Kick-off: first leg for below-knee amputees

Our rehabilitation service fits amputees in its own clinics. We want to build the temporary below-knee prosthesis on which they learn to walk. We need about 60 a year, each to the cast of one stump. This project covers the right leg.

**Wearer and loads.** The wearer weighs up to 100 kg.
- 1,200 N in stance.
- 270 N forward at the kneecap's tendon in push-off, about 100 N m at the ankle.
- 15 N m of twist in turning.
- 4 kN once on the forefoot without breaking.
- ISO 10328 static and fatigue tests come before anyone wears one.

**Fit.** A trial walk on an adjustable pylon gives each leg's length and angles. For the first leg:
- The tendon is 450 mm above the ground, and the stump ends about 180 mm below it.
- The stump leans 5° forward and 4° outward.
- The foot fills a shoe for a 250 mm foot with a 13 mm heel.
- The leg hangs from our standard thigh cuff: 3 mm leather with one buttonhole a side, for heads of up to 10 mm. Each side pulls up to 150 N.

**Use.**
- The heel should give 8 to 12 mm at full load.
- The wearer must be able to sit with the knee at 90°.
- Toe-out is set while the wearer walks, and may change at later visits.
- Stumps shrink, so we must be able to renew the part that holds the stump and keep the rest.
- What touches the skin comes out for washing.
- Expect sweat, rain and daily walking.
- Mass: 2.0 kg at most.

**Cost.** Aim for 350 euros a leg in materials and bought-in work.

**Making.** We have a plaster room, wood and metal machining, sheet cutting, welding, printing in several plastics, and resin and foam casting. Outside firms supply castings, mouldings, springs, tube, fasteners and coatings.

## Design

**What each step does to the leg**

The tendon lies about 369 mm above the ankle joint, so 270 N there makes 100 N m at the ankle. At 96 mm above that joint about 74 N m is left. The front is pressed and the rear is pulled, so every joint needs a part that carries tension. The heel takes 1,200 N once a stride. The 4 kN on the forefoot is the strength case.

**A shank that is cut to length once**

An aluminium tube of 30 x 2 mm would carry 100 N m at about 87 MPa. It needs adjustable adaptors at both ends, which pay for settings the trial walk has already found. The cost aim decides for a carved wooden shank. Spruce keeps it light: with roughly half a litre of wood, beech would add over 0.1 kg.

The shank is two blocks with a seam 96 mm above the ankle. The length is cut there, and the foot's anchor goes in from above before the joint closes. In a single block that anchor would sit more than 100 mm down a hole. The grain runs along the shank, because spruce bears only about 3 MPa across it.

End grain glues badly, and push-off pulls the rear of the seam open with 74 N m / 29,500 mm³ = 2.5 MPa. Two M8 rods, 48 mm apart, therefore run through both blocks. With about 44 mm from the rear rod to the middle of the pressed wood, it takes 1.7 kN. Its shorter bond, 59 mm in the upper block, sees 1,700 / (π x 8.3 x 59) = 1.1 MPa.

**A foot that gives without a hinge**

A hinged ankle with rubber bumpers 40 mm from its pin would put 2.5 kN on a bumper at each push-off, and the pin would wear in wet and grit. I choose a solid ankle: a stiff keel in a foam foot, with a soft wedge under the keel's tail.

The wedge grows from about 8 mm at its front to 36 mm at its rear. At 50 Shore A, in a skin of 65 Shore A, I estimate that the heel sinks 10 mm under 1,200 N. That has to be tested.

The keel ends 106 mm ahead of the bolt. From under its nose a 6 mm strip of fabric-ply belting reaches into the toes and brings them back after each bend. The foot is shaped with its heel 13 mm above the ball, for the shoe.

**The keel: bent forward, squeezed at the ankle**

Under 1,200 N on its tip, the keel sees 25 N m at 21 mm behind the tip. The section there has about 2,900 mm³, which gives 9 MPa. With 4 kN it is about 30 MPa, of the 35 to 40 that beech plywood should bear on edge.

Solid beech would take the foot bolt's pressure across its grain. Plywood with upright plies takes it on the end grain of half its layers, and damp hardly moves it.

**Clamping a foot to end grain**

One M10 bolt from below holds the foot and lets it turn when slack. At 20 N m it pulls 20 / (0.2 x 0.010) = 10 kN. I estimate that 7 kN keeps the whole ankle face shut under 1,200 N on the keel's nose. With 7 kN left, a friction of 0.2 and a mean radius of 20 mm hold 28 N m against the 15 N m of twist.

The bolt screws into a steel sleeve in the ankle block. The sleeve's 30 mm head alone would press the wood with about 22 MPa. A steel plate of 42 x 30 mm under it brings that to 10,000 / 969 = 10.3 MPa. Below, a 34 mm washer puts 12 MPa on the keel.

Wood settles, so five conical spring washers sit under the bolt's head. They should still hold 8.5 kN after 0.2 mm of settling.

**A socket that comes off again**

A hand-laid laminate would be light and strong, but it takes hours at each change and a jig to set its angles. A socket sintered in PA12 carries the trial's angles in its own oval spigot, which drops into a cup in the shank.

Epoxy can't be trusted on nylon, so two nuts on the shank rods hold the socket. At 6 N m each pulls 3.75 kN and presses the nylon with about 10 MPa. Nylon creeps, so three nested disc springs sit under each nut. They should keep 2.7 kN after 0.15 mm of creep, against the 1.7 kN of a step.

Filled resin beds and fairs the socket's shoulder. A parting film lets it bond to the wood alone. Soft polyurethane closes the nut wells against sweat, and can be cut out.

**Brim, liner and cuff**

The load goes in on a bar under the kneecap and on the flanks of the shin. Along the stump, the rear brim lies about 34 mm below the tendon, and it is flared for the hamstrings, so that the knee can bend.

A 5 mm foam liner stands 12 mm above the shell, and 6 mm at the rear, so no hard edge meets skin. It squeezes past a slight waist in the socket and needs no fastener. A 10 mm cap pads the stump's end. Two stainless studs take the cuff.

**Making sixty a year**

- **Foot:** cold-poured polyurethane needs no press, so plain moulds serve where injection tools would never pay back. The body is foamed round the keel. The mould parts along the sole's seam, and the sole is bonded on afterwards.
- **Liner:** it is foamed in plaster taken off the wearer's own positive.
- **Blocks and keel:** holes and pockets are cut while the blanks are square and easy to hold. The outside is then carved from both sides and sealed.
- **Small metal parts:** the studs and the sleeve are turned, and the seat plate is laser-cut. Bolts, rods, nuts, washers and springs are bought.

**Building it and getting back in**

1. Foam the body round the keel, screw on the toe strip, lay in the keel washer, then bond wedge and sole.
2. Lay the seat plate in the ankle block, screw down the sleeve and bond in the rods. When their bond has cured, pull each rod to 5.8 kN with a hollow jack, which stands on the block's upper end on a plate bevelled to the seam's 7°. Fill the pocket and the seam with resin and slide on the upper block.
3. Bolt on the foot.
4. Fit the studs, lower the socket over the rods and tighten the nuts. Press in the resin fillet and pot the wells.
5. Push in the liner. Set the toe-out in pauses of the wearer's walk, with the bolt tightened to 20 N m before each new try. Then seal the ankle and push the plug into the sole.

Pulling that plug gives access to the foot bolt through a 25 mm hole. To change the socket, pull the liner, peel out the potting, undo two nuts and lift. The old fillet is ground off.

**Check against the brief**

- **Stance, push-off and twist:** to be tested to ISO 10328, static and fatigue, before anyone wears a leg, the socket shell and the bonds above all. For a single step, keel (9 of 35 MPa), bolt (10 kN of a proof load of 33.7), rear rod's bond (1.7 of 8.6 kN) and friction (28 against 15 N m) hold on paper; for daily walking that isn't shown.
- **4 kN on the forefoot:** to be tested. The keel has a small margin. I estimate 5.8 kN on the rear rod, whose bond should bear 8.6.
- **Cuff, 150 N a side:** to be tested in the nylon ears. The studs' 9.5 mm heads fit the buttonholes, and their necks, 4 mm long, the 3 mm leather. Each stud's screw sees about 140 N from it.
- **Length and lean:** met, with the tendon at 449 mm, the stump's end about 181 mm below it, 5° forward and 4° outward.
- **Shoe:** met, 250 mm and a 13 mm heel.
- **Heel give:** 10 mm estimated, to be tested.
- **Sitting at 90°:** to be tested at the fitting.
- **Toe-out:** met; the foot turns to any angle when the bolt is slack. The bolt is reached through the sole, so the wearer stops and takes off the shoe for each change. A change at a later visit means a new bead of sealant round the ankle.
- **Renewing the socket, washing the liner:** met. A new socket needs a new liner too; shank and foot stay.
- **Sweat and rain:** sealed wood, plated steel and potted wells; to be tested in wear.
- **Mass:** estimated at 1.6 to 1.8 kg, under the 2.0 kg; to be weighed.
- **Cost:** not costed; materials and bought-in work must be priced against the 350 euros before release. The wooden shank, the foot from plain moulds and the bought fasteners serve it.

Some weak spots remain. The socket's angles can't be changed without a new socket. The nylon socket is heavier than a laminate would be. 
Safety depends on soundly bonded rods and on nuts and a bolt that stay tight; if one lets go, the wearer can fall. Before the upper block goes on, each rod is therefore pulled in the cured ankle block, where no nut backs its bond, to the 5.8 kN of the forefoot case, and a block in which one slips is scrapped; nuts and bolt need fresh thread lock whenever they are undone. The hazard stays open until the fatigue tests show that the bonds hold and that nuts and bolt keep their pull, and until we have agreed with you how often your clinics check the foot bolt.

design.py (build123d, millimetres) builds the pieces and their assembly, and ends with product, the parts list, where each made piece names the folder of its shop programs. Its other words: bodies: what moves as one, the first standing still; joins: how the copies of a body hold; joints: a tree, each at 0 in the pose drawn; holds_by: the pair that keeps a setting, or hand, or load; followers: pushed along until they touch; springs: their two ends; order: each copy with the way it comes from, and how far; show: about six seconds of the product at work; in_place: wound, tied or threaded where it sits; limbs: a latch, tab or flap that bends as part of its piece; carries: the load of its use; yearly: how many are made in a year; spec: the ratings, loads, sizes and flows of such a product.

FILE: design.py
"""Temporary below-knee prosthesis for a right leg: lined socket, wooden shank, cushioned-heel (SACH) foot."""

import functools
import math
from bisect import bisect
from itertools import accumulate, pairwise

from build123d import *


# The leg's own frame: z along the foot bolt, z = 0 under the ball of the foot, toes toward -y, inner side toward +x.

# ---- Foot
ankle_z = 80
barefoot_lean = 5.3  # the foot is shaped for a shoe's heel, so barefoot the leg leans back
sole_seam = [(-188, 22), (-150, 19.5), (-110, 19), (-75, 20), (-48, 23), (-20, 27), (25, 28), (62, 29)]  # y, z
foot_rows = [  # y, outer x, inner x, depth below the seam, height above it, fullness, rise toward the inner side
    (62, -5, 5, 0.5, 0.5, 2, 0),
    (61, -10, 10, 4, 16, 2, 0),
    (57, -17, 17, 9, 31, 2, 0),
    (48, -24, 24, 13, 53, 2, 0),
    (30, -30, 30, 15, 79, 2.1, 0),
    (5, -31, 31, 14, 110, 2.3, 0),
    (-22, -31, 31, 12, 100, 2.2, 0),
    (-48, -32, 30, 11, 64, 1.9, 0.05),
    (-72, -36, 33, 14, 41, 1.9, 0.15),
    (-98, -38, 39, 18, 26, 2, 0.25),
    (-125, -36, 39, 19, 16, 2.4, 0.3),
    (-150, -32, 36, 16, 12, 3, 0.3),
    (-172, -29, 33, 12, 10, 3, 0.3),
    (-183, -28, 33, 8, 8, 3, 0.3),
    (-187, -28, 32, 4, 4, 3, 0.3),
    (-188, -28, 32, 0.5, 0.5, 3, 0.3),
]
sole_fullness, tread_flat = 3, 1.2  # heel and ball are flattened by so much
ball_y, toe_root_y, toe_tip_y = -100, -122, -188
toe_clefts = (0.31, -0.13, -0.47, -0.74)  # across the foot, from -1 outside to 1 inside
cleft_depth, cleft_notch = 3, 4
cleft_full_y, cleft_notch_y = -155, -160  # where the clefts reach their depth, and where they begin to notch the tip
cleft_shape = ((0.6, 0.05), (0.4, 0.12))  # share and spread of the crease, and of the toes' rounding beside it
longest_toe, little_toe_lag, toe_corner = 0.55, 22, 9
nails = [(19, -176, 12, 14), (3, -177, 8, 9), (-7, -172, 6, 8), (-17, -168, 5, 6), (-25, -160, 4, 5)]  # x, y, width, length
nail_depth = 0.7

# The keel's nose is blunt and broad, and fills the forefoot up to 4 of foam. With 4 kN on its very tip it bends with 30 MPa at most,
# of the 35 to 40 that beech plywood bears on edge; a step gives 9.
keel_base_z = 22
keel_rows = [  # y, half width, height above the base, fullness
    (-106, 14, 7, 2), (-105, 19, 10.5, 2), (-101, 24, 15, 2), (-94, 26.5, 18.8, 2), (-72, 26.5, 32.5, 2), (-48, 24.5, 56, 2.2),
    (-22, 24, 89, 2.6), (5, 24.5, 101, 2.6), (24, 22, 91, 2.6), (34, 16, 79, 2.6), (38, 7, 69, 2.6),
]
keel_rise_y, keel_rise = -72, 19  # where the keel's underside starts to climb toward the heel, and its angle
keel_ramp_l, keel_ramp_h = 2.5, 2.5  # it starts steeply, so that the foam under it is thick enough to fill
strip_w, strip_t, strip_front_y, strip_corner, strip_rear_corner = 56, 6, -168, 15, 3  # fabric-ply rubber belting, for a firm toe
strip_toe_w = 32  # it backs the whole of the keel's nose, and narrows from the ball to the toes
strip_screws = [(-9, -82), (9, -82)]
strip_screw_d, strip_screw_l, strip_screw_head = 3.5, 20, 7
strip_hole_d, strip_pilot_d, strip_pilot_l = 3.9, 2.4, 14.5
wedge_w, wedge_front_y, wedge_rear_y, wedge_corner = 46, -54, 49, 6
foam_draft = 2
skin_density, wedge_density = 0.55, 0.4  # g/cm3
access_d, plug_seat_d, plug_seat_z = 25, 31, 23.5  # the way to the foot bolt, and the step in the sole that stops its plug
plug_h, plug_squeeze, tab_w, tab_reach = 8, 1, 10, 28  # the plug is squeezed by so much all round, and is drawn out by its tab
pinch_d, pinch_h = 24, 5  # the hollow round the tab's end, for two fingertips

# ---- Motions and loads: the heel sinks 10, and the toes bend 32 at their tip in a step and 53 at most
toe_out, heel_sink, toe_step, toe_bend = 7, 3.5, 25, 44  # degrees
toe_break_y, toe_break_z, wedge_middle_y = -112, 20.5, 25
stance_load = 1200  # newtons, 1.2 times a wearer of 100 kg
push_off_load = 270  # newtons forward on the tendon bar, which is 100 N m at the ankle
twist_load = 15  # newton metres about the foot bolt, in turning
cuff_load = 150  # newtons upward on a stud, when the cuff is pulled tight

# ---- Foot bolt: ISO 4017 M10, the usual size of adult feet, tightened to 20 N m. Its low head stays 5 clear of the plug when the heel sinks.
# Its 10 kN bear with 12 MPa on the keel's standing plies, and through the seat plate with 10 MPa on the ankle block's end grain.
# Five spring washers, face to face, are pressed 1.3 together and keep 8.5 kN when the wood has settled 0.2.
# With 7 kN the ankle face stays shut under the stance load, on the keel's nose and on the heel.
bolt_d, bolt_pitch, bolt_l, bolt_af, bolt_head_h = 10, 1.5, 70, 16, 6.4
bolt_hole_d, bolt_seat_d, bolt_seat_z = 10.5, 35, 60
bolt_washer = 11, 34, 3  # bore, diameter and thickness: DIN 440, for timber
bolt_spring_count, bolt_stack_h = 5, 14.7  # an odd number, so that a rim bears on the washer and a crown under the head; the stack is 16 high when free
bolt_spring = 10.5, 23, 2.5, bolt_stack_h / bolt_spring_count  # bore, diameter, thickness and height as fitted: DIN 6796
sleeve_d, sleeve_pitch, sleeve_l = 16, 2, 35
sleeve_head_d, sleeve_head_h, sleeve_slot_w, sleeve_slot_h = 30, 9, 8, 4  # the slot drives the sleeve in, and then keys it in the resin
sleeve_relief_d, sleeve_relief_w, sleeve_chamfer, sleeve_edge = 13, 4, 1.5, 0.5
sleeve_tap_l, sleeve_drill_l = 25, 28  # the thread is blind, so that no resin reaches the bolt
plate_seat, sleeve_hole_depth = 44, 37  # solid wood above the foot, and the tapped hole in it
plate_w, plate_l, plate_corner, plate_t, plate_hole_d = 42, 30, 9.5, 4.76, 16.5  # 3/16 inch plate, which lies across the shank between the rods
plate_play = 0.5  # all round, in its pocket
sleeve_seat = plate_seat + plate_t

# ---- Shank, from the ankle face up
shank_rows = [  # height, half width, front y, rear y
    (0, 29, -53, 48),
    (14, 29, -46, 45),
    (40, 28.5, -40, 43),
    (96, 26, -37, 39),
    (125, 26.5, -39, 40),
    (148, 30, -44, 44),
    (163, 34, -49, 49),
]
seam_h, seam_t, seam_tilt, shank_h = 96, 1, 7, 163
bead_rows = [(0, 0.5), (1, 0.9), (2.5, 0.3)]  # the pale bead round the ankle joint: height, and how far it stands out
fillet_h, fillet_tilt, fillet_lip = 177, 3, 0.8  # the resin's upper edge on the socket: height, tilt and thickness

# ---- Two M8 rods, bonded into the wood, carry the pull of bending across the seam, and their nuts hold the socket down.
# The rear one takes 1.7 kN in a step, and 5.8 kN of the 8.6 that its bond bears when 4 kN come down on the forefoot.
rod_d, rod_l, rod_pitch, rod_h, rod_chamfer = 8, 165, 48, 9, 0.6  # rod_h: the height of their lower ends
rod_hole_d, rod_clearance_d = 8.3, 9  # in the wood, and in the socket
nut_af, nut_t, nut_seat_d, nut_seat_h = 13, 6.8, 25, 161  # ISO 4032, sunk in a well of the socket's floor
nut_washer, nut_spring = (8.4, 24, 2), (8.2, 20, 1, 1.15)  # ISO 7093, and a disc spring to DIN 2093, which is 1.55 high when free
nut_spring_count = 3  # nested, and pressed 0.4 by 3.8 kN; they keep 2.7 kN when the nylon has crept 0.15
cup_w, cup_l, cup_floor_h = 50, 80, 153  # the oval pocket that sets the socket's height, angles and turn
spigot_play, spigot_chamfer = 0.3, 1  # the socket's spigot in it
bed_t, shoulder_insets = 1, (1.5, 5)  # the resin under the socket's shoulder, and round its lower and upper edge

# ---- Socket, from its lowest point up; angles run from the inner side (0) over the rear (90)
socket_at, socket_flexion, socket_tilt = (4, 12, 241), 5, 4
cast_rows = [  # z, outer x, inner x, front y, rear y, fullness of the front, fullness of the rear
    (0, -4, 4, -4, 4, 2, 2),
    (1, -17, 19, -20, 25, 2, 2),
    (6, -33, 36, -40, 50, 2, 2),
    (17, -47, 48, -59, 66, 1.9, 2.1),
    (38, -56, 53, -72, 73, 1.8, 2.2),
    (72, -56, 52, -71, 73, 1.95, 2.2),
    (112, -54, 49, -68, 71, 2, 2.2),
    (152, -53, 48.5, -67, 65, 2.1, 2.3),
    (177, -52, 53, -69, 63, 2.2, 2.5),
    (207, -51, 60, -76, 71, 2.2, 2.7),
    (237, -50, 62.5, -80, 79, 2.05, 2.7),
    (292, -49, 65, -78, 82, 2.05, 2.7),
]
end_rows = [  # the lowest rows for the inside: the wall grows to a floor of 17, and leaves the liner 2 of undercut a side
    (13, -4, 4, -4, 4, 2, 2),
    (13.5, -17, 19, -20, 24, 2, 2),
    (16.5, -32, 34, -39, 47, 2, 2),
    (25, -45, 45, -56, 61, 1.9, 2.1),
    (43, -53, 50, -67, 67, 1.8, 2.2),
    (74, -54, 50.5, -66, 68, 1.95, 2.2),
    (112, -53.5, 48.5, -65.5, 68, 2, 2.2),
]
reliefs = [  # angle, half its spread, from z, to z, softness, how far it stands out
    (-90, 23, 208, 223, 6, -6),  # bar under the kneecap
    (-50, 28, 80, 156, 30, -4),  # flank of the shin bone
    (65, 30, 174, 330, 7, 19),  # flare for the inner hamstrings
    (148, 34, 185, 330, 16, 21),  # flare for the outer hamstrings
    (-135, 30, 82, 192, 30, 4.5),  # room for the shin's crest
]
brim_rows = [  # angle, z
    (-90, 248), (-60, 252), (-30, 256), (0, 257), (24, 253), (39, 242), (46, 214), (51, 189), (62, 174),
    (90, 181), (117, 187), (133, 199), (139, 223), (146, 248), (158, 262), (180, 267), (210, 265), (240, 258),
]
brim_radius = 75  # mean distance of the brim from the socket's axis
socket_wall = 4
liner_t, liner_play, liner_proud, liner_proud_rear = 5, 0.1, 12, 6
cap_z, cap_t = 56, 10
liner_density = 0.13  # g/cm3
port_d, port_at, port_round = 28, (-57, 29), 1
port_room = 26, 18, 7, 0.4  # the inside swells out to the port: half its spread, its z, the height in which it fades, and its share of the radius
stud_at = [(6, 231), (174, 236)]  # angle, z
stud_d, stud_l, stud_neck_d, stud_foot_h, stud_head_h, stud_round = 9.5, 10, 6.5, 2.5, 3.5, 2.2
stud_cove, stud_blend = (stud_d - stud_neck_d) / 2, 0.8  # the neck is a cove, blended into head and foot
stud_seat_d, stud_seat_depth = 10, 0.3
stud_screw_d, stud_screw_pitch, stud_screw_l, stud_screw_head, stud_screw_key = 4, 0.7, 8, 8.96, 2.5  # ISO 10642 M4
stud_hole_d, stud_screw_sunk, stud_tap_l, stud_drill_l = 4.5, 0.5, 6.2, 7.5

BOTTOM = (Align.CENTER, Align.CENTER, Align.MIN)
TOP = (Align.CENTER, Align.CENTER, Align.MAX)


def fair(rows, knots=None):
    """The batten curve (natural cubic spline) through rows of sizes; knots default to the first column."""
    knots = knots or [row[0] for row in rows]
    gaps = [b - a for a, b in pairwise(knots)]
    bend = [[0.0] * len(rows[0]) for _ in rows]
    for _ in range(30):
        for k, (g, h) in enumerate(pairwise(gaps), 1):
            around = zip(rows[k - 1], rows[k], rows[k + 1], bend[k - 1], bend[k + 1])
            bend[k] = [(6 * ((c - b) / h - (b - a) / g) - g * p - h * q) / (2 * (g + h)) for a, b, c, p, q in around]

    def row_at(t):
        k = min(max(bisect(knots, t) - 1, 0), len(gaps) - 1)
        v = (t - knots[k]) / gaps[k]
        u = 1 - v
        ends = zip(rows[k], rows[k + 1], bend[k], bend[k + 1])
        return [u * a + v * b + ((u**3 - u) * p + (v**3 - v) * q) * gaps[k] ** 2 / 6 for a, b, p, q in ends]

    return row_at


def run(rows, column):
    """Distance along the outline that the first column and another one draw."""
    return [0, *accumulate(math.hypot(b[0] - a[0], b[column] - a[column]) for a, b in pairwise(rows))]


def steps(start, end, count):
    return [start + (end - start) * k / count for k in range(count + 1)]


def ramp(value, start, end):
    return min(max((value - start) / (end - start), 0), 1)


def oval(angle, fullness, half_x=1, half_y=1):
    """Radius of an oval at that angle; fullness 2 is an ellipse, 3 is nearer a rectangle."""
    c, s = math.cos(math.radians(angle)), math.sin(math.radians(angle))
    return (abs(c / half_x) ** fullness + abs(s / half_y) ** fullness) ** (-1 / fullness)


def polar(angle, radius):
    return radius * math.cos(math.radians(angle)), radius * math.sin(math.radians(angle))


def curve(points, closed=False):
    return Edge.make_spline([Vector(p) for p in points], periodic=closed, parameters=list(range(len(points) + closed)))


def blind_thread(d, pitch, tap_l, drill_l):
    """The room of a tapped hole that rises from z = 0 and ends in its drill's point."""
    core = (d - pitch) / 2
    with BuildPart() as hole:
        Cylinder(d / 2, tap_l, align=BOTTOM)
        Cylinder(core, drill_l, align=BOTTOM)
        with Locations((0, 0, drill_l)):
            Cone(core, 0, core / math.tan(math.radians(59)), align=BOTTOM)
    return hole.part


# ---- The foot's skin

seam_at = fair(sole_seam)
foot_knots = run(foot_rows, 3)
foot_at = fair(foot_rows, foot_knots)
tread = [Rot(X=-barefoot_lean) * Pos(0, y, seam_at(y)[1] - depth) for y, _, _, depth, *_ in map(foot_at, range(int(foot_knots[-1])))]
foot = Pos(Z=-min(spot.position.Z for spot in tread) - tread_flat) * Rot(X=-barefoot_lean)  # stands the foot on the floor


def foot_section(row, side):
    """The arch over the seam (side 1) or under it (side -1), and the line across the seam that closes it."""
    y, x0, x1, depth, height, fullness, rise = row
    arch, floor = [], []
    for angle in steps(0, 180, 90):
        u, v = polar(angle, oval(angle, fullness if side > 0 else sole_fullness))
        cleft = sum(share * math.exp(-(((u - c) / spread) ** 2)) for c in toe_clefts for share, spread in cleft_shape)
        lag = little_toe_lag * ramp(u, longest_toe, -1) ** 2 + toe_corner * (ramp(u, longest_toe, 1) ** 3 + ramp(u, -0.7, -1) ** 3)
        x = (x0 + x1) / 2 + (x1 - x0) / 2 * u
        along = y + lag * ramp(y, ball_y, toe_tip_y) ** 2 + cleft_notch * cleft * ramp(y, cleft_notch_y, toe_tip_y) ** 2
        groove = min(cleft_depth, 0.4 * height) * cleft * math.sin(math.pi / 2 * ramp(y, toe_root_y, cleft_full_y)) ** 2
        z = seam_at(along)[1]
        floor.append((x, along, z))
        arch.append((x, along, z + v * (height * (1 + rise * u) - groove if side > 0 else -depth)))
    return curve(arch), curve(floor)


@functools.cache
def foot_skin(side):
    """The solid foot above (side 1) or below (side -1) the sole's seam."""
    stations = [t for a, b in pairwise(foot_knots) for t in steps(a, b, max(round((b - a) / 7), 2))[:-1]] + [foot_knots[-1]]
    sections = [foot_section(foot_at(t), side) for t in stations]
    skin = Shell.make_loft([Wire(section) for section in sections])
    ends = [Face.make_surface_from_curves(*section) for section in (sections[0], sections[-1])]
    return Solid(Shell([*skin.faces(), *ends]))


@functools.cache
def foot_upper():
    """The foot above the sole, with its flat ankle face and its toenails."""
    with BuildPart() as nail_beds:
        with BuildSketch(Plane.XY.offset(seam_at(toe_tip_y)[1] + 1)):
            for x, y, w, l in nails:
                with Locations((x, y)):
                    RectangleRounded(w, l, 0.4 * w)
        extrude(amount=15)
        add(Pos(Z=-nail_depth) * foot_skin(1), mode=Mode.SUBTRACT)
    with BuildPart() as upper:
        add(foot_skin(1))
        split(bisect_by=Plane.XY.offset(ankle_z), keep=Keep.BOTTOM)
        add(nail_beds.part, mode=Mode.SUBTRACT)
    return upper.part


def keel_underside(y):
    """The height of the keel's sloping underside."""
    return keel_base_z + keel_ramp_h + (y - keel_rise_y - keel_ramp_l) * math.tan(math.radians(keel_rise))


keel_slope = Plane((0, 0, keel_underside(0)), x_dir=(1, 0, 0), z_dir=(0, *polar(90 + keel_rise, 1)))


@functools.cache
def keel_blank():
    knots = run(keel_rows, 1)
    row_at = fair(keel_rows, knots)
    sections = []
    for y, half, height, fullness in map(row_at, steps(0, knots[-1], 36)):
        points = [polar(angle, oval(angle, fullness)) for angle in steps(0, 180, 24)]
        arch = curve([(half * u, y, keel_base_z + height * v) for u, v in points])
        sections.append(Wire([arch, Edge.make_line(arch @ 1, arch @ 0)]))
    with BuildPart() as blank:
        add(Solid.make_loft(sections))
        split(bisect_by=Plane.XY.offset(ankle_z), keep=Keep.BOTTOM)
        with BuildSketch(Plane.YZ):
            slope = [(y, keel_underside(y)) for y in (wedge_rear_y, keel_rise_y + keel_ramp_l)]
            Polygon((keel_rise_y - keel_ramp_l, keel_base_z - keel_ramp_h), (wedge_rear_y, keel_base_z - keel_ramp_h), *slope, align=None)
        extrude(amount=strip_w, both=True, mode=Mode.SUBTRACT)
    return blank.part


def strip_outline():
    side = [(strip_toe_w / 2, strip_front_y), (strip_w / 2, ball_y), (strip_w / 2, keel_rise_y)]
    with BuildSketch() as outline:
        Polygon(*side, *[(-x, y) for x, y in reversed(side)], align=None)
        fillet(outline.vertices().sort_by(Axis.Y)[:4], strip_corner)
        fillet(outline.vertices().group_by(Axis.Y)[-1], strip_rear_corner)
    return outline.sketch


@functools.cache
def strip_blank():
    with BuildPart() as blank:
        extrude(Pos(Z=keel_base_z) * strip_outline(), amount=-strip_t)
    return blank.part


@functools.cache
def wedge_room():
    """The room of the heel wedge, from under the sole's seam up to the keel's sloping underside."""
    base_z = keel_base_z - strip_t
    with BuildPart() as room:
        with BuildSketch(Plane.XY.offset(base_z)) as outline:
            with Locations((0, wedge_rear_y)):
                Rectangle(wedge_w, wedge_rear_y - wedge_front_y, align=(Align.CENTER, Align.MAX))
            fillet(outline.vertices().group_by(Axis.Y)[0], wedge_corner)
            fillet(outline.vertices().group_by(Axis.Y)[-1], wedge_w / 2 - 1)
        extrude(amount=ankle_z - base_z, taper=foam_draft)
        split(bisect_by=keel_slope, keep=Keep.BOTTOM)
    return room.part


def make_foot_body():
    """Its origin is on the ankle face, where the mould holds the keel."""
    lower = Pos(Z=-ankle_z)
    with BuildPart() as body:
        add(lower * foot_upper())
        for room in (keel_blank(), wedge_room(), strip_blank()):
            add(lower * room, mode=Mode.SUBTRACT)
    return body.part


def plug_outline(squeeze):
    with BuildSketch() as outline:
        Circle(plug_seat_d / 2 + squeeze)
        SlotCenterPoint((0, -tab_reach / 2), (0, tab_w / 2 - tab_reach), tab_w + 2 * squeeze)
    return outline.sketch


def make_sole():
    with BuildPart() as sole:
        add(foot_skin(-1))
        split(bisect_by=Plane(foot.inverse()), keep=Keep.TOP)
        add(strip_blank(), mode=Mode.SUBTRACT)
        Cylinder(access_d / 2, ankle_z, align=BOTTOM, mode=Mode.SUBTRACT)
        extrude(plug_outline(0), amount=plug_seat_z, mode=Mode.SUBTRACT)
        with Locations((0, -tab_reach - plug_squeeze)):
            Cylinder(pinch_d / 2, plug_seat_z - plug_h + pinch_h, align=BOTTOM, mode=Mode.SUBTRACT)
    return sole.part


def make_heel_wedge():
    with BuildPart() as wedge:
        add(wedge_room())
        add(foot_skin(1), mode=Mode.INTERSECT)
        Cylinder(access_d / 2, ankle_z, align=BOTTOM, mode=Mode.SUBTRACT)
    return wedge.part


def make_keel():
    with BuildPart() as keel:
        add(keel_blank())
        Cylinder(bolt_hole_d / 2, ankle_z, align=BOTTOM, mode=Mode.SUBTRACT)
        Cylinder(bolt_seat_d / 2, bolt_seat_z, align=BOTTOM, mode=Mode.SUBTRACT)
        with Locations(*[(x, y, keel_base_z) for x, y in strip_screws]):
            Cylinder(strip_pilot_d / 2, strip_pilot_l, align=BOTTOM, mode=Mode.SUBTRACT)
    return keel.part


def make_toe_strip():
    with BuildPart() as strip:
        add(strip_blank())
        with Locations(*[Pos(x, y, keel_base_z - strip_t) * Rot(X=180) for x, y in strip_screws]):
            CounterSinkHole(strip_hole_d / 2, strip_screw_head / 2, counter_sink_angle=90)
    return strip.part


def make_bolt_plug():
    with BuildPart() as plug:
        extrude(plug_outline(plug_squeeze), amount=plug_h)
    return plug.part


# ---- Shank

shank_at = fair(shank_rows)


def shank_tilt(h):
    """The sections turn from the ankle face to the seam, and stay parallel to it above."""
    return seam_tilt * ramp(h, 0, seam_h)


def shank_plane(h):
    _, _, y0, y1 = shank_at(h)
    return Plane((0, (y0 + y1) / 2, h), x_dir=(1, 0, 0), z_dir=(0, *polar(90 - shank_tilt(h), 1)))


def shank_halves(h):
    _, half, y0, y1 = shank_at(h)
    return half, (y1 - y0) / 2 / math.cos(math.radians(shank_tilt(h)))


def shank_section(h, proud=0):
    halves = [half + proud for half in shank_halves(h)]
    return Wire(curve([shank_plane(h).from_local_coords(polar(a, oval(a, 2, *halves))) for a in steps(90, 450, 60)[:-1]], True))


def shank_piece(start, end, count):
    return Solid.make_loft([shank_section(h) for h in steps(start, end, count)])


rod_places = [(0, side * rod_pitch / 2) for side in (-1, 1)]


def ankle_blank():
    return shank_piece(0, seam_h, 16)


def upper_blank():
    return shank_piece(seam_h + seam_t, shank_h, 16)


def plate_pocket():
    with BuildPart() as pocket:
        with BuildSketch(Plane.XY.offset(plate_seat)):
            RectangleRounded(plate_w + 2 * plate_play, plate_l + 2 * plate_play, plate_corner + plate_play)
        extrude(amount=seam_h)
    return pocket.part


def rod_holes():
    with BuildPart() as holes:
        with Locations(*[(x, y, rod_h) for x, y in rod_places]):
            Cylinder(rod_hole_d / 2, rod_l, align=BOTTOM)
    return holes.part


def cup(play=0):
    """The oval pocket in the top of the shank; with play, the socket's spigot, which reaches up into the socket's floor."""
    with BuildPart() as hollow:
        with BuildSketch(Plane.XY.offset(cup_floor_h)):
            Ellipse(cup_w / 2 - play, cup_l / 2 - play)
        extrude(amount=rod_h + rod_l - cup_floor_h)
        if play:
            chamfer(hollow.faces().sort_by(Axis.Z)[0].edges(), spigot_chamfer)
    return hollow.part


def make_ankle_block():
    with BuildPart() as block:
        add(ankle_blank())
        Cylinder(bolt_hole_d / 2, plate_seat, align=BOTTOM, mode=Mode.SUBTRACT)
        with Locations((0, 0, plate_seat)):
            Cylinder(sleeve_d / 2, sleeve_hole_depth, align=TOP, mode=Mode.SUBTRACT)
        add(plate_pocket(), mode=Mode.SUBTRACT)
        add(rod_holes(), mode=Mode.SUBTRACT)
    return block.part


def make_ankle_bead():
    with BuildPart() as bead:
        add(Solid.make_loft([shank_section(*row) for row in bead_rows]))
        add(shank_piece(-1, bead_rows[-1][0] + 1, 4), mode=Mode.SUBTRACT)
    return bead.part


def make_resin_seam():
    """The seam, and the plug that fills the pocket over the seat plate, and the sleeve's slot"""
    with BuildPart() as seam:
        add(plate_pocket())
        split(bisect_by=shank_plane(seam_h), keep=Keep.BOTTOM)
        split(bisect_by=Plane.XY.offset(sleeve_seat), keep=Keep.TOP)
        add(Pos(Z=sleeve_seat) * make_threaded_sleeve(), mode=Mode.SUBTRACT)
        add(shank_piece(seam_h, seam_h + seam_t, 1))
        add(rod_holes(), mode=Mode.SUBTRACT)
    return seam.part


def make_upper_block():
    with BuildPart() as block:
        add(upper_blank())
        add(cup(), mode=Mode.SUBTRACT)
        add(rod_holes(), mode=Mode.SUBTRACT)
    return block.part


def make_seat_plate():
    with BuildPart() as plate:
        with BuildSketch():
            RectangleRounded(plate_w, plate_l, plate_corner)
        extrude(amount=plate_t)
        Hole(plate_hole_d / 2)
    return plate.part


def make_threaded_sleeve():
    with BuildPart() as sleeve:
        Cylinder(sleeve_d / 2, sleeve_l, align=TOP)
        chamfer(sleeve.edges().sort_by(Axis.Z)[0], sleeve_chamfer)
        with BuildSketch():
            Circle(sleeve_d / 2)
            Circle(sleeve_relief_d / 2, mode=Mode.SUBTRACT)
        extrude(amount=-sleeve_relief_w, mode=Mode.SUBTRACT)
        Cylinder(sleeve_head_d / 2, sleeve_head_h, align=BOTTOM)
        chamfer(sleeve.edges().filter_by(GeomType.CIRCLE).group_by(SortBy.RADIUS)[-1], sleeve_edge)
        add(Pos(Z=-sleeve_l) * blind_thread(bolt_d, bolt_pitch, sleeve_tap_l, sleeve_drill_l), mode=Mode.SUBTRACT)
        with Locations((0, 0, -sleeve_l)):
            Cone(bolt_d / 2 + sleeve_edge, bolt_d / 2, sleeve_edge, align=BOTTOM, mode=Mode.SUBTRACT)
        with Locations((0, 0, sleeve_head_h)):
            Box(sleeve_head_d, sleeve_slot_w, sleeve_slot_h, align=TOP, mode=Mode.SUBTRACT)
    return sleeve.part


# ---- Socket and liner: all are layers over one cast of the stump

cast_knots = run(cast_rows, 2)
cast_at = fair(cast_rows, cast_knots)
inside_at = fair(end_rows + cast_rows[len(end_rows):], cast_knots)
socket_place = Pos(socket_at) * Rot(socket_flexion, -socket_tilt, 0)
on_shank = Pos(Z=-ankle_z) * socket_place


def cast_row(t, depth, end_pad=0):
    """The row at t of the layer that lies depth under the socket's outside, and end_pad deeper at the bottom; the inner ones follow the thick end."""
    (z, x0, x1, y0, y1, *fullness), a, b = map(inside_at if depth > 0 else cast_at, (t, t - 0.1, t + 0.1))
    widening = sum(abs(q) - abs(p) for p, q in zip(a[1:5], b[1:5])) / 4
    inward, up = polar(math.degrees(math.atan2(widening, b[0] - a[0])), 1)
    depth += end_pad * up**2
    inward *= depth
    return z + depth * up, x0 + inward, x1 - inward, y0 + inward, y1 - inward, *fullness


def bell(angle, middle, spread):
    return math.exp(-((((angle - middle + 180) % 360 - 180) / spread) ** 2))


def cast_point(row, angle, depth=0):
    z, x0, x1, y0, y1, front, rear = row
    radius = oval(angle, rear if angle % 360 < 180 else front, (x1 - x0) / 2, (y1 - y0) / 2)
    for middle, spread, start, end, soft, out in reliefs:
        start += 0.5 * depth if out > 0 else 0
        radius += out * bell(angle, middle, spread) * (math.tanh((z - start) / soft) - math.tanh((z - end) / soft)) / 2
    if depth > 0:
        spread, start, fade, share = port_room
        radius *= 1 + share * bell(angle, port_at[0], spread) * math.exp((start - z) / fade)
    x, y = polar(angle, radius)
    return Vector((x0 + x1) / 2 + x, (y0 + y1) / 2 + y, z)


def cast_ring(row, depth=0):
    return Wire(curve([cast_point(row, angle, depth) for angle in steps(90, 450, 60)[:-1]], True))


@functools.cache
def cast_layer(depth, end_pad=0):
    """The solid within the layer at that depth."""
    return Solid.make_loft([cast_ring(cast_row(t, depth, end_pad), depth) for t in steps(0, cast_knots[-1], 54)])


def station(z):
    """Where the socket's outside is at height z."""
    low, high = 0, cast_knots[-1]
    for _ in range(40):
        t = (low + high) / 2
        low, high = (t, high) if cast_at(t)[0] < z else (low, t)
    return t


def on_socket(angle, z):
    """The plane that touches the socket's outside there."""
    point = lambda a, h: cast_point(cast_at(station(h)), a)
    around, upward = point(angle + 0.5, z) - point(angle - 0.5, z), point(angle, z + 0.5) - point(angle, z - 0.5)
    return Plane(point(angle, z), x_dir=around, z_dir=around.cross(upward))


def brim_band(depth, wall, proud=0, proud_rear=0):
    """The crowned band that trims a wall at that depth, proud of the socket's brim."""
    per_degree = math.radians(brim_radius)
    rows = [((angle + turn) * per_degree, z) for turn in (-360, 0, 360) for angle, z in brim_rows]
    knots = run(rows, 1)
    brim_at = fair(rows, knots)
    edge = []
    for t in steps(knots[len(brim_rows)], knots[2 * len(brim_rows)], 96)[:-1]:
        way = (Vector(brim_at(t + 1)) - Vector(brim_at(t - 1))).normalized()
        spot = Vector(brim_at(t))
        rear = math.exp(-(((spot.X / per_degree - 90) / 34) ** 4))
        spot += Vector(-way.Y, way.X) * (proud + (proud_rear - proud) * rear)
        edge.append(on_socket(spot.X / per_degree, spot.Y))
    rings = []
    for across in steps(-wall / 2 - 3, wall / 2 + 3, 4):
        ring = []
        for before, here, after in zip(edge[-1:] + edge, edge, edge[1:] + edge[:1]):
            outward = here.z_dir.cross(after.origin - before.origin).normalized()
            ring.append(here.origin - here.z_dir * (depth + wall / 2 + across) - outward * (0.6 * across**2 / wall))
        rings.append(Wire(curve(ring, True)))
    return Shell.make_loft(rings)


def trimmed(wall, band):
    return min(wall.split(band, keep=Keep.ALL), key=lambda part: part.bounding_box(optimal=False).min.Z)


stud_planes = [on_socket(*at).offset(-stud_seat_depth) for at in stud_at]
stud_screw_z = stud_seat_depth + stud_screw_sunk - socket_wall


def fillet_edge(inset=0):
    """The resin's upper edge, where its plane meets the socket, or a ring that far inside it."""
    plane = Plane((0, 0, fillet_h), x_dir=(1, 0, 0), z_dir=(0, *polar(90 - fillet_tilt, 1)))
    edge = []
    for angle in steps(90, 450, 60)[:-1]:
        z = ankle_z + fillet_h - socket_at[2]
        for _ in range(20):
            spot = (on_shank * Pos(cast_point(cast_row(station(z), -fillet_lip), angle))).position
            z -= plane.to_local_coords(spot).Z
        edge.append(spot - (plane.from_local_coords(polar(angle, inset)) - plane.origin))
    return Wire(curve(edge, True))


@functools.cache
def socket_outside():
    """The socket's solid outside. Under the resin it runs out into a shoulder as broad as the shank, and the spigot"""
    shoulder = Solid.make_loft([shank_section(shank_h + bed_t, -shoulder_insets[0]), fillet_edge(shoulder_insets[1])])
    with BuildPart() as outside:
        add(cast_layer(0))
        split(bisect_by=Plane(on_shank.inverse() * shank_plane(shank_h + bed_t).location), keep=Keep.TOP)
        add(on_shank.inverse() * shoulder)
        add(on_shank.inverse() * cup(spigot_play))
    return outside.part


def make_socket():
    port = on_socket(*port_at)
    with BuildPart() as wall:
        add(socket_outside())
        add(cast_layer(socket_wall), mode=Mode.SUBTRACT)
    with BuildPart() as socket:
        add(trimmed(wall.solid(), brim_band(0, socket_wall)))
        with Locations(port):
            Cylinder(port_d / 2, 8 * socket_wall, mode=Mode.SUBTRACT)
        bore = socket.faces(Select.LAST).filter_by(GeomType.CYLINDER)
        fillet([edge for edge in bore.edges() if edge.geom_type != GeomType.LINE and port.to_local_coords(edge @ 0.5).Z > -socket_wall], port_round)
        with Locations(*[on_shank.inverse() * Pos(x, y, nut_seat_h) for x, y in rod_places]):
            Cylinder(rod_clearance_d / 2, nut_seat_h - cup_floor_h, align=TOP, mode=Mode.SUBTRACT)
            Cylinder(nut_seat_d / 2, nut_seat_d, align=BOTTOM, mode=Mode.SUBTRACT)
        with Locations(*stud_planes):
            Cylinder(stud_seat_d / 2, socket_wall, align=BOTTOM, mode=Mode.SUBTRACT)
        with Locations(*[plane.location * Pos(Z=stud_screw_z) * Rot(X=180) for plane in stud_planes]):
            CounterSinkHole(stud_hole_d / 2, stud_screw_head / 2, 2 * socket_wall, counter_sink_angle=90)
    return socket.part


liner_depth = socket_wall + liner_play


def stump():
    """The room inside the liner."""
    return cast_layer(liner_depth + liner_t, cap_t - liner_t)


@functools.cache
def liner_wall():
    with BuildPart() as wall:
        add(cast_layer(liner_depth))
        add(stump(), mode=Mode.SUBTRACT)
    return wall.solid()


def make_liner():
    with BuildPart() as liner:
        add(trimmed(liner_wall(), brim_band(liner_depth, liner_t, liner_proud, liner_proud_rear)))
        split(bisect_by=Plane.XY.offset(cap_z), keep=Keep.TOP)
    return liner.part


def make_liner_cap():
    with BuildPart() as cap:
        add(liner_wall())
        split(bisect_by=Plane.XY.offset(cap_z), keep=Keep.BOTTOM)
    return cap.part


def make_resin_fillet():
    with BuildPart() as bed:
        add(Solid.make_loft([shank_section(shank_h), fillet_edge()]))
        add(on_shank * socket_outside(), mode=Mode.SUBTRACT)
        with Locations(on_shank * on_socket(*port_at).location):
            Cylinder(port_d / 2 + port_round + fillet_lip, 8 * socket_wall, mode=Mode.SUBTRACT)
    return bed.part


def well_plug(x, y):
    """The rubber that fills a nut's well, level with the socket's floor and 2.5 or more over the rod"""
    with BuildPart() as plug:
        with Locations((x, y, nut_seat_h)):
            Cylinder(nut_seat_d / 2, nut_seat_d, align=BOTTOM)
            Cylinder(nut_washer[1] / 2, nut_washer[-1], align=BOTTOM, mode=Mode.SUBTRACT)
        add(on_shank * cast_layer(socket_wall), mode=Mode.SUBTRACT)
        with Locations((x, y, nut_spring_h)):
            Cylinder(nut_spring[1] / 2, nut_h - nut_spring_h, align=BOTTOM, mode=Mode.SUBTRACT)
        add(Pos(x, y, nut_h) * make_socket_nut(), mode=Mode.SUBTRACT)
        add(Pos(x, y, rod_h + rod_l) * make_shank_rod(), mode=Mode.SUBTRACT)
    return plug.part


def make_front_well_plug():
    return well_plug(*rod_places[0])


def make_rear_well_plug():
    return well_plug(*rod_places[1])


def make_strap_stud():
    neck_l = stud_l - stud_foot_h - stud_head_h
    with BuildPart() as stud:
        with BuildSketch(Plane.XZ) as profile:
            Rectangle(stud_d / 2, stud_l, align=Align.MIN)
            with Locations((stud_d / 2, stud_foot_h + neck_l / 2)):
                SlotOverall(neck_l, 2 * stud_cove, rotation=90, mode=Mode.SUBTRACT)
            fillet(profile.vertices().group_by(Axis.X)[-1].sort_by(Axis.Y)[1:-1], stud_blend)
            fillet(profile.vertices().group_by(Axis.X)[-1].sort_by(Axis.Y)[-1], stud_round)
        revolve(axis=Axis.Z)
        add(blind_thread(stud_screw_d, stud_screw_pitch, stud_tap_l, stud_drill_l), mode=Mode.SUBTRACT)
    return stud.part


# ---- Standard parts


def countersunk(d, length, head_d):
    with BuildPart() as screw:
        Cone(d / 2, head_d / 2, (head_d - d) / 2, align=TOP)
        Cylinder(d / 2, length, align=TOP)
    return screw.part


def make_stud_screw():
    with BuildPart() as screw:
        add(countersunk(stud_screw_d, stud_screw_l, stud_screw_head))
        with BuildSketch():
            RegularPolygon(stud_screw_key / 2, 6, major_radius=False)
        extrude(amount=-1.5, mode=Mode.SUBTRACT)
    return screw.part


def make_strip_screw():
    with BuildPart() as screw:
        add(countersunk(strip_screw_d, strip_screw_l, strip_screw_head))
        Box(3.6, 0.8, 1.2, align=TOP, mode=Mode.SUBTRACT)
        Box(0.8, 3.6, 1.2, align=TOP, mode=Mode.SUBTRACT)
    return screw.part


def make_foot_bolt():
    with BuildPart() as bolt:
        with BuildSketch():
            RegularPolygon(bolt_af / 2, 6, major_radius=False)
        extrude(amount=bolt_head_h)
        Cylinder(bolt_d / 2, bolt_l, align=TOP)
    return bolt.part


def flat_washer(bore, d, t):
    with BuildPart() as washer:
        Cylinder(d / 2, t, align=BOTTOM)
        Hole(bore / 2)
    return washer.part


def conical_washer(bore, d, t, height):
    """It stands on its rim."""
    with BuildPart() as washer:
        with BuildSketch(Plane.XZ):
            Polygon((d / 2, 0), (d / 2, t), (bore / 2, height), (bore / 2, height - t), align=None)
        revolve(axis=Axis.Z)
    return washer.part


def make_keel_washer():
    return flat_washer(*bolt_washer)


def make_bolt_spring_washer():
    return conical_washer(*bolt_spring)


def make_socket_washer():
    return flat_washer(*nut_washer)


def make_nut_spring_washer():
    return conical_washer(*nut_spring)


def make_shank_rod():
    with BuildPart() as rod:
        Cylinder(rod_d / 2, rod_l, align=TOP)
        chamfer(rod.edges().filter_by(GeomType.CIRCLE), rod_chamfer)
    return rod.part


def make_socket_nut():
    with BuildPart() as nut:
        with BuildSketch():
            RegularPolygon(nut_af / 2, 6, major_radius=False)
        extrude(amount=nut_t)
        Hole(rod_d / 2)
    return nut.part

# ---- Where the pieces stand

shank = foot * Pos(Z=ankle_z)
socket = foot * socket_place
flip = Rot(X=180)
bolt_spring_z = bolt_seat_z - bolt_washer[-1]
bolt_z = bolt_spring_z - bolt_stack_h
bolt_spring_places = [Pos(Z=bolt_z + k * bolt_spring[-1]) if k % 2 else Pos(Z=bolt_z + (k + 1) * bolt_spring[-1]) * flip for k in range(bolt_spring_count)]
nut_spring_h = nut_seat_h + nut_washer[-1]
nut_spring_hs = [nut_spring_h + k * nut_spring[2] for k in range(nut_spring_count)]
nut_h = nut_spring_hs[-1] + nut_spring[-1]

if __name__ == "__main__":
    strip_screw, rod, stud, stud_screw = make_strip_screw(), make_shank_rod(), make_strap_stud(), make_stud_screw()
    washer, spring_washer, nut, bolt_spring_washer = make_socket_washer(), make_nut_spring_washer(), make_socket_nut(), make_bolt_spring_washer()
    assembly = Compound(children=[
        foot * make_keel(),  # Keel-1
        shank * make_foot_body(),  # Foot body-1
        foot * make_toe_strip(),  # Toe strip-1
        *[foot * Pos(x, y, keel_base_z - strip_t) * flip * strip_screw for x, y in strip_screws],  # Strip screw
        foot * make_heel_wedge(),  # Heel wedge-1
        foot * make_sole(),  # Sole-1
        foot * Pos(Z=plug_seat_z - plug_h) * make_bolt_plug(),  # Bolt plug-1
        foot * Pos(Z=bolt_spring_z) * make_keel_washer(),  # Keel washer-1
        *[foot * place * bolt_spring_washer for place in bolt_spring_places],  # Bolt spring washer
        foot * Pos(Z=bolt_z) * flip * make_foot_bolt(),  # Foot bolt, thread lock-1
        shank * make_ankle_bead(),  # Ankle bead-1
        shank * make_ankle_block(),  # Ankle block-1
        shank * Pos(Z=plate_seat) * make_seat_plate(),  # Seat plate-1
        shank * Pos(Z=sleeve_seat) * make_threaded_sleeve(),  # Threaded sleeve-1
        *[shank * Pos(x, y, rod_h + rod_l) * rod for x, y in rod_places],  # Shank rod
        shank * make_resin_seam(),  # Resin seam-1
        shank * make_upper_block(),  # Upper block-1
        shank * make_resin_fillet(),  # Resin fillet-1
        socket * make_socket(),  # Socket-1
        *[shank * Pos(x, y, nut_seat_h) * washer for x, y in rod_places],  # Socket washer
        *[shank * Pos(x, y, h) * spring_washer for h in nut_spring_hs for x, y in rod_places],  # Nut spring washer
        *[shank * Pos(x, y, nut_h) * nut for x, y in rod_places],  # Socket nut, thread lock
        shank * make_front_well_plug(),  # Front well plug-1
        shank * make_rear_well_plug(),  # Rear well plug-1
        *[socket * plane.location * stud for plane in stud_planes],  # Strap stud
        *[socket * plane.location * Pos(Z=stud_screw_z) * flip * stud_screw for plane in stud_planes],  # Stud screw, thread lock
        socket * make_liner(),  # Liner-1
        socket * make_liner_cap(),  # Liner cap-1
    ])


def point(place, *xyz):
    return [round(v, 3) for v in (place * Pos(*xyz)).position]


def way(place, *xyz):
    return [round(v, 5) for v in (place * Pos(*xyz)).position - place.position]


up, down, socket_up = way(foot, 0, 0, 1), way(foot, 0, 0, -1), way(socket, 0, 0, 1)
stud_out = [way(socket * plane.location, 0, 0, 1) for plane in stud_planes]
stud_in = [way(socket * plane.location, 0, 0, -1) for plane in stud_planes]
tendon_bar = on_socket(reliefs[0][0], (reliefs[0][2] + reliefs[0][3]) / 2)
toe_break = {"at": point(foot, 0, toe_break_y, toe_break_z), "axis": [1, 0, 0]}
rearfoot, body_rearfoot = ([[-50, toe_break_y, z - 5], [50, 70, z + ankle_z + 10]] for z in (0, -ankle_z))
skin, liner_beige = "#a07d5c plastic", "#e3cfca plastic"
filler = {"bought": "filled epoxy resin, spread and cured in place", "material": "resin", "finish": "#84949b plastic"}
foot_bolt, stud_screws = "Foot bolt, thread lock-1", ["Stud screw, thread lock-1", "Stud screw, thread lock-2"]
potting = {"bought": "soft two-part polyurethane potting resin of 60 Shore A, poured and cured in place", "material": "rubber", "finish": "#d9d4d0 plastic"}
rods, washers, nuts = ([f"{name}-{k}" for k in (1, 2)] for name in ("Shank rod", "Socket washer", "Socket nut, thread lock"))
bolt_springs = [f"Bolt spring washer-{k + 1}" for k in range(bolt_spring_count)]
nut_springs = [f"Nut spring washer-{k + 1}" for k in range(len(rods) * nut_spring_count)]
well_plugs = ["Front well plug-1", "Rear well plug-1"]


def size_name(sizes):
    return " x ".join(map(str, sizes[:3]))


# The leg is passive: it has no drive, brake, sensor, board, cable or supply, and the wearer's weight alone moves it.
# Off the wearer it stands on a level floor only, as a foot this narrow must; it is put away lying or leaning.
product = {
    "name": "Temporary below-knee leg prosthesis",
    "yearly": 60,
    "pieces": {
        # Its shoulder and the flank of its spigot are lacquered too, and get a parting film of PVA, so that the resin doesn't stick to them.
        "Socket": {"folder": "socket", "material": "PA12", "finish": "#d2c3cc paint"},
        # Closed-cell foam of 35 Shore A. Its moulds are plaster, taken off the wearer's positive, which also gives the cores;
        # the foam is poured into them cold, where a limb maker drapes hot sheet over that positive
        "Liner": {"folder": "liner", "material": "foam", "finish": liner_beige},
        "Liner cap": {"folder": "liner_cap", "material": "foam", "finish": "#b4c3d2 plastic"},
        # The leg hangs from a cuff above the knee, which is fitted to the wearer and buttons on these two.
        "Strap stud": {"folder": "strap_stud", "material": "stainless steel 303", "finish": "stainless steel"},
        # Tightened to 0.5 N m only, which the nylon bears; the thread lock keeps the stud on.
        "Stud screw, thread lock": {"bought": f"ISO10642 M{stud_screw_d}x{stud_screw_l}", "finish": "stainless steel"},
        # Class 8.8, sawn to the wearer's length.
        "Shank rod": {"bought": f"ROD M{rod_d}x{rod_l}", "finish": "zinc steel"},
        # Tightened to 6 N m, which puts 10 MPa on the nylon; the disc springs follow its creep. Their thread lock is of medium strength.
        "Socket nut, thread lock": {"bought": f"ISO4032 M{rod_d}", "finish": "zinc steel"},
        "Socket washer": {"bought": f"large washer ISO 7093 M{rod_d}, {size_name(nut_washer)}", "material": "mild steel S235", "finish": "zinc steel", "grams": 6},
        "Nut spring washer": {"bought": f"disc spring DIN 2093, {size_name(nut_spring)}", "material": "spring steel", "finish": "zinc steel", "grams": 2},
        # They close the floor under the stump, whatever its shape, and keep sweat from nuts and wood. They bond to the wells' bare walls only,
        # as the steel is waxed first: cut round with a knife, each peels off its nut in one piece
        "Front well plug": {**potting, "grams": 5},
        "Rear well plug": {**potting, "grams": 6},
        # Resin and sealant are bought by the can and take their shape between the pieces; glass beads in the seam keep it open
        "Resin fillet": {**filler, "grams": 11},
        "Resin seam": {**filler, "grams": 62},
        "Ankle bead": {"bought": "white polyurethane sealant, run round the joint and cured in place", "material": "rubber", "finish": "#e8e4de plastic", "grams": 1},
        # Their grain runs along the shank, so that seat plate, seam and spigot bear on end grain.
        "Upper block": {"folder": "upper_block", "material": "spruce", "finish": "spruce"},
        "Ankle block": {"folder": "ankle_block", "material": "spruce", "finish": "spruce",
                        "threads": [{"male": False, "d": sleeve_d, "pitch": sleeve_pitch, "from": [0, 0, plate_seat], "to": [0, 0, sleeve_seat - sleeve_l]}]},
        "Seat plate": {"folder": "seat_plate", "material": "mild steel S235", "finish": "zinc steel"},
        "Threaded sleeve": {"folder": "threaded_sleeve", "material": "free-cutting steel 11SMnPb30", "finish": "zinc steel",
                            "threads": [{"male": True, "d": sleeve_d, "pitch": sleeve_pitch, "from": [0, 0, -sleeve_relief_w], "to": [0, 0, -sleeve_l]}]},
        # Class 8.8, with a thread lock of medium strength, so that the foot still comes off.
        "Foot bolt, thread lock": {"bought": f"ISO4017 M{bolt_d}x{bolt_l}", "finish": "zinc steel"},
        "Keel washer": {"bought": f"timber washer DIN 440 M{bolt_d}, {size_name(bolt_washer)}", "material": "mild steel S235", "finish": "zinc steel", "grams": 19},
        "Bolt spring washer": {"bought": f"conical spring washer DIN 6796 M{bolt_d}, {size_name(bolt_spring)}", "material": "spring steel", "finish": "zinc steel", "grams": 6},
        # Waterproof beech plywood with its plies upright and lengthwise: half of them take the bolt along their grain, and damp doesn't move it.
        "Keel": {"folder": "keel", "material": "plywood", "finish": "beech"},
        "Toe strip": {"folder": "toe_strip", "material": "rubber", "finish": "#5a4a3c plastic"},
        "Strip screw": {"bought": f"WOOD {strip_screw_d}x{strip_screw_l}"},
        # Body and sole are self-skinned polyurethane foam, poured cold: 65 Shore A, with a modulus of 6 MPa.
        "Foot body": {"folder": "foot_body", "material": "foam", "finish": skin},
        "Sole": {"folder": "sole", "material": "foam", "finish": skin},
        # The firm grade, for 100 kg: 50 Shore A, with a modulus of 3 MPa. With it the heel sinks 10 under the stance load.
        "Heel wedge": {"folder": "heel_wedge", "material": "foam", "finish": "dark grey plastic"},
        # Closed-cell sheet, which takes up no water.
        "Bolt plug": {"folder": "bolt_plug", "material": "foam", "finish": skin},
    },
    "bodies": {
        "foot": ["Keel-1", "Foot body-1", "Toe strip-1", "Strip screw-1", "Strip screw-2", "Keel washer-1", "Heel wedge-1", "Sole-1", "Bolt plug-1"],
        "leg": ["Ankle block-1", "Ankle bead-1", "Seat plate-1", "Threaded sleeve-1", foot_bolt, *bolt_springs, *rods, "Resin seam-1", "Upper block-1", "Resin fillet-1",
                "Socket-1", *washers, *nut_springs, *nuts, *well_plugs, "Strap stud-1", "Strap stud-2", *stud_screws, "Liner-1", "Liner cap-1"],
    },
    # The liner has no join: it squeezes past the socket's waist on the stump, and that holds it.
    # The nuts alone hold the socket. When the stump has slimmed, plugs and nuts come out and the socket lifts out of the fillet at its parting film.
    "joins": [
        ["Foot body-1", "Keel-1", "overmould"],
        ["Sole-1", "Foot body-1", "glue"],
        ["Sole-1", "Heel wedge-1", "glue"],
        ["Sole-1", "Toe strip-1", "glue"],
        ["Foot body-1", "Toe strip-1", "glue"],
        ["Bolt plug-1", "Sole-1", "press"],
        ["Threaded sleeve-1", "Ankle block-1", "glue"],
        ["Threaded sleeve-1", "Resin seam-1", "glue"],
        ["Seat plate-1", "Resin seam-1", "glue"],
        ["Ankle bead-1", "Ankle block-1", "glue"],
        *[[rod, block, "glue"] for rod in rods for block in ("Ankle block-1", "Upper block-1")],
        ["Resin seam-1", "Ankle block-1", "glue"],
        ["Resin seam-1", "Upper block-1", "glue"],
        ["Resin fillet-1", "Upper block-1", "glue"],
        *[[plug, "Socket-1", "glue"] for plug in well_plugs],
        ["Liner cap-1", "Liner-1", "glue"],
    ],
    # With its bolt slack the foot turns all round. It is set to its toe-out, and the bolt clamps the keel to the ankle block.
    "joints": [
        {"name": "toe-out", "type": "hinge", "on": "toe break", "moves": "leg", "at": point(shank, 0, 0, 0), "axis": up, "holds_by": ["Ankle block-1", "Keel-1"]},
    ],
    # The toes stay on the floor. Behind the toe break the keel sinks into the heel wedge, or rolls over its nose and lifts the heel.
    "limbs": [
        {"name": "toe break", "of": "Foot body-1", "box": body_rearfoot, **toe_break, "range": [-heel_sink, toe_bend],
         "with": ["Keel-1", "Keel washer-1", "Strip screw-1", "Strip screw-2"]},
        {"name": "strip", "of": "Toe strip-1", "box": rearfoot, **toe_break, "range": [-heel_sink, toe_bend]},
        {"name": "sole", "of": "Sole-1", "box": rearfoot, **toe_break, "range": [0, toe_bend], "with": ["Heel wedge-1", "Bolt plug-1"]},
    ],
    "followers": [{"joint": "strip", "between": ["strip", "Keel-1"], "toward": 1}, {"joint": "sole", "between": ["sole", "toe break"], "toward": 1}],
    # The wedge is a foam block without preload, bonded to body and keel too, and squeezed together with the skin round it
    "springs": [{"copy": "Heel wedge-1", "from": ["sole", point(foot, 0, *seam_at(wedge_middle_y))], "to": ["toe break", point(foot, 0, wedge_middle_y, keel_underside(wedge_middle_y))]}],
    "order": [
        {"put": ["Keel-1", "Foot body-1"]},  # they leave the mould as one
        {"put": ["Toe strip-1"], "from": down, "travel": 20},
        {"put": ["Strip screw-1", "Strip screw-2"], "from": down, "travel": 30},
        {"put": ["Keel washer-1"], "from": down, "travel": 50},  # the wedge shuts it in
        {"put": ["Heel wedge-1"], "from": down, "travel": 60},
        {"put": ["Sole-1"], "from": down, "travel": 30},
        # Length and angles are found beforehand, with the wearer walking on an adjustable trial pylon. The blocks are cut to that length,
        # and the socket is printed with its spigot at those angles, so that it takes them without a jig; one fitting is drawn
        {"group": "shank", "steps": [
            {"put": ["Ankle block-1"]},
            {"put": ["Seat plate-1"], "from": up, "travel": 70},
            {"put": ["Threaded sleeve-1"], "from": up, "travel": 100},
            {"put": rods, "from": up, "travel": 100},
            {"put": ["Resin seam-1"], "in_place": "poured"},
            {"put": ["Upper block-1"], "from": up, "travel": 100},
        ]},
        {"put": ["@shank"], "from": up, "travel": 30},
        {"group": "bolt", "steps": [{"put": [foot_bolt]}, *[{"put": [spring], "from": up, "travel": 80} for spring in bolt_springs]]},
        {"put": ["@bolt"], "from": down, "travel": 120},
        {"group": "socket", "steps": [
            {"put": ["Socket-1"]},
            {"put": [stud_screws[0]], "from": stud_in[0], "travel": 20},
            {"put": ["Strap stud-1"], "from": stud_out[0], "travel": 20},
            {"put": [stud_screws[1]], "from": stud_in[1], "travel": 20},
            {"put": ["Strap stud-2"], "from": stud_out[1], "travel": 20},
        ]},
        {"put": ["@socket"], "from": up, "travel": 40},  # over the rods, until its spigot stands dry on the floor of the cup
        {"put": washers, "from": up, "travel": 280},
        *[{"put": nut_springs[k:k + len(rods)], "from": up, "travel": 280} for k in range(0, len(nut_springs), len(rods))],
        {"put": nuts, "from": up, "travel": 280},
        {"put": ["Resin fillet-1"], "in_place": "poured"},  # pressed in under the shoulder's parting film, and ground flush when cured
        {"put": well_plugs, "in_place": "poured"},  # struck level with the floor
        {"group": "liner", "steps": [{"put": ["Liner-1"]}, {"put": ["Liner cap-1"], "from": way(socket, 0, 0, -1), "travel": 20}]},
        {"put": ["@liner"], "from": socket_up, "travel": 280},
        {"put": ["Ankle bead-1"], "in_place": "poured"},  # once the toe-out is set
        {"put": ["Bolt plug-1"], "from": down, "travel": 30},
    ],
    "show": [
        {"move": {"toe-out": toe_out}, "seconds": 1},
        {"move": {"toe break": -heel_sink}, "seconds": 1},
        {"move": {"toe break": toe_step}, "seconds": 1.5},
        {"move": {"toe break": 0}, "seconds": 1.5},
        {"move": {"toe-out": 0}, "seconds": 1},
    ],
    "carries": [{"on": ["Liner-1"], "newtons": stance_load}],  # on the tendon bar and the shin's flanks; the stump's end is spared
    "spec": {
        "grams": 1600,
        "loads": [
            {"on": "Socket-1", "newtons": push_off_load, "way": [0, -1, 0], "at": point(socket, *tendon_bar.origin)},
            {"joint": "toe-out", "newton_metres": twist_load},
            *[{"on": f"Strap stud-{k}", "newtons": cuff_load, "way": socket_up} for k in (1, 2)],
        ],
    },
}
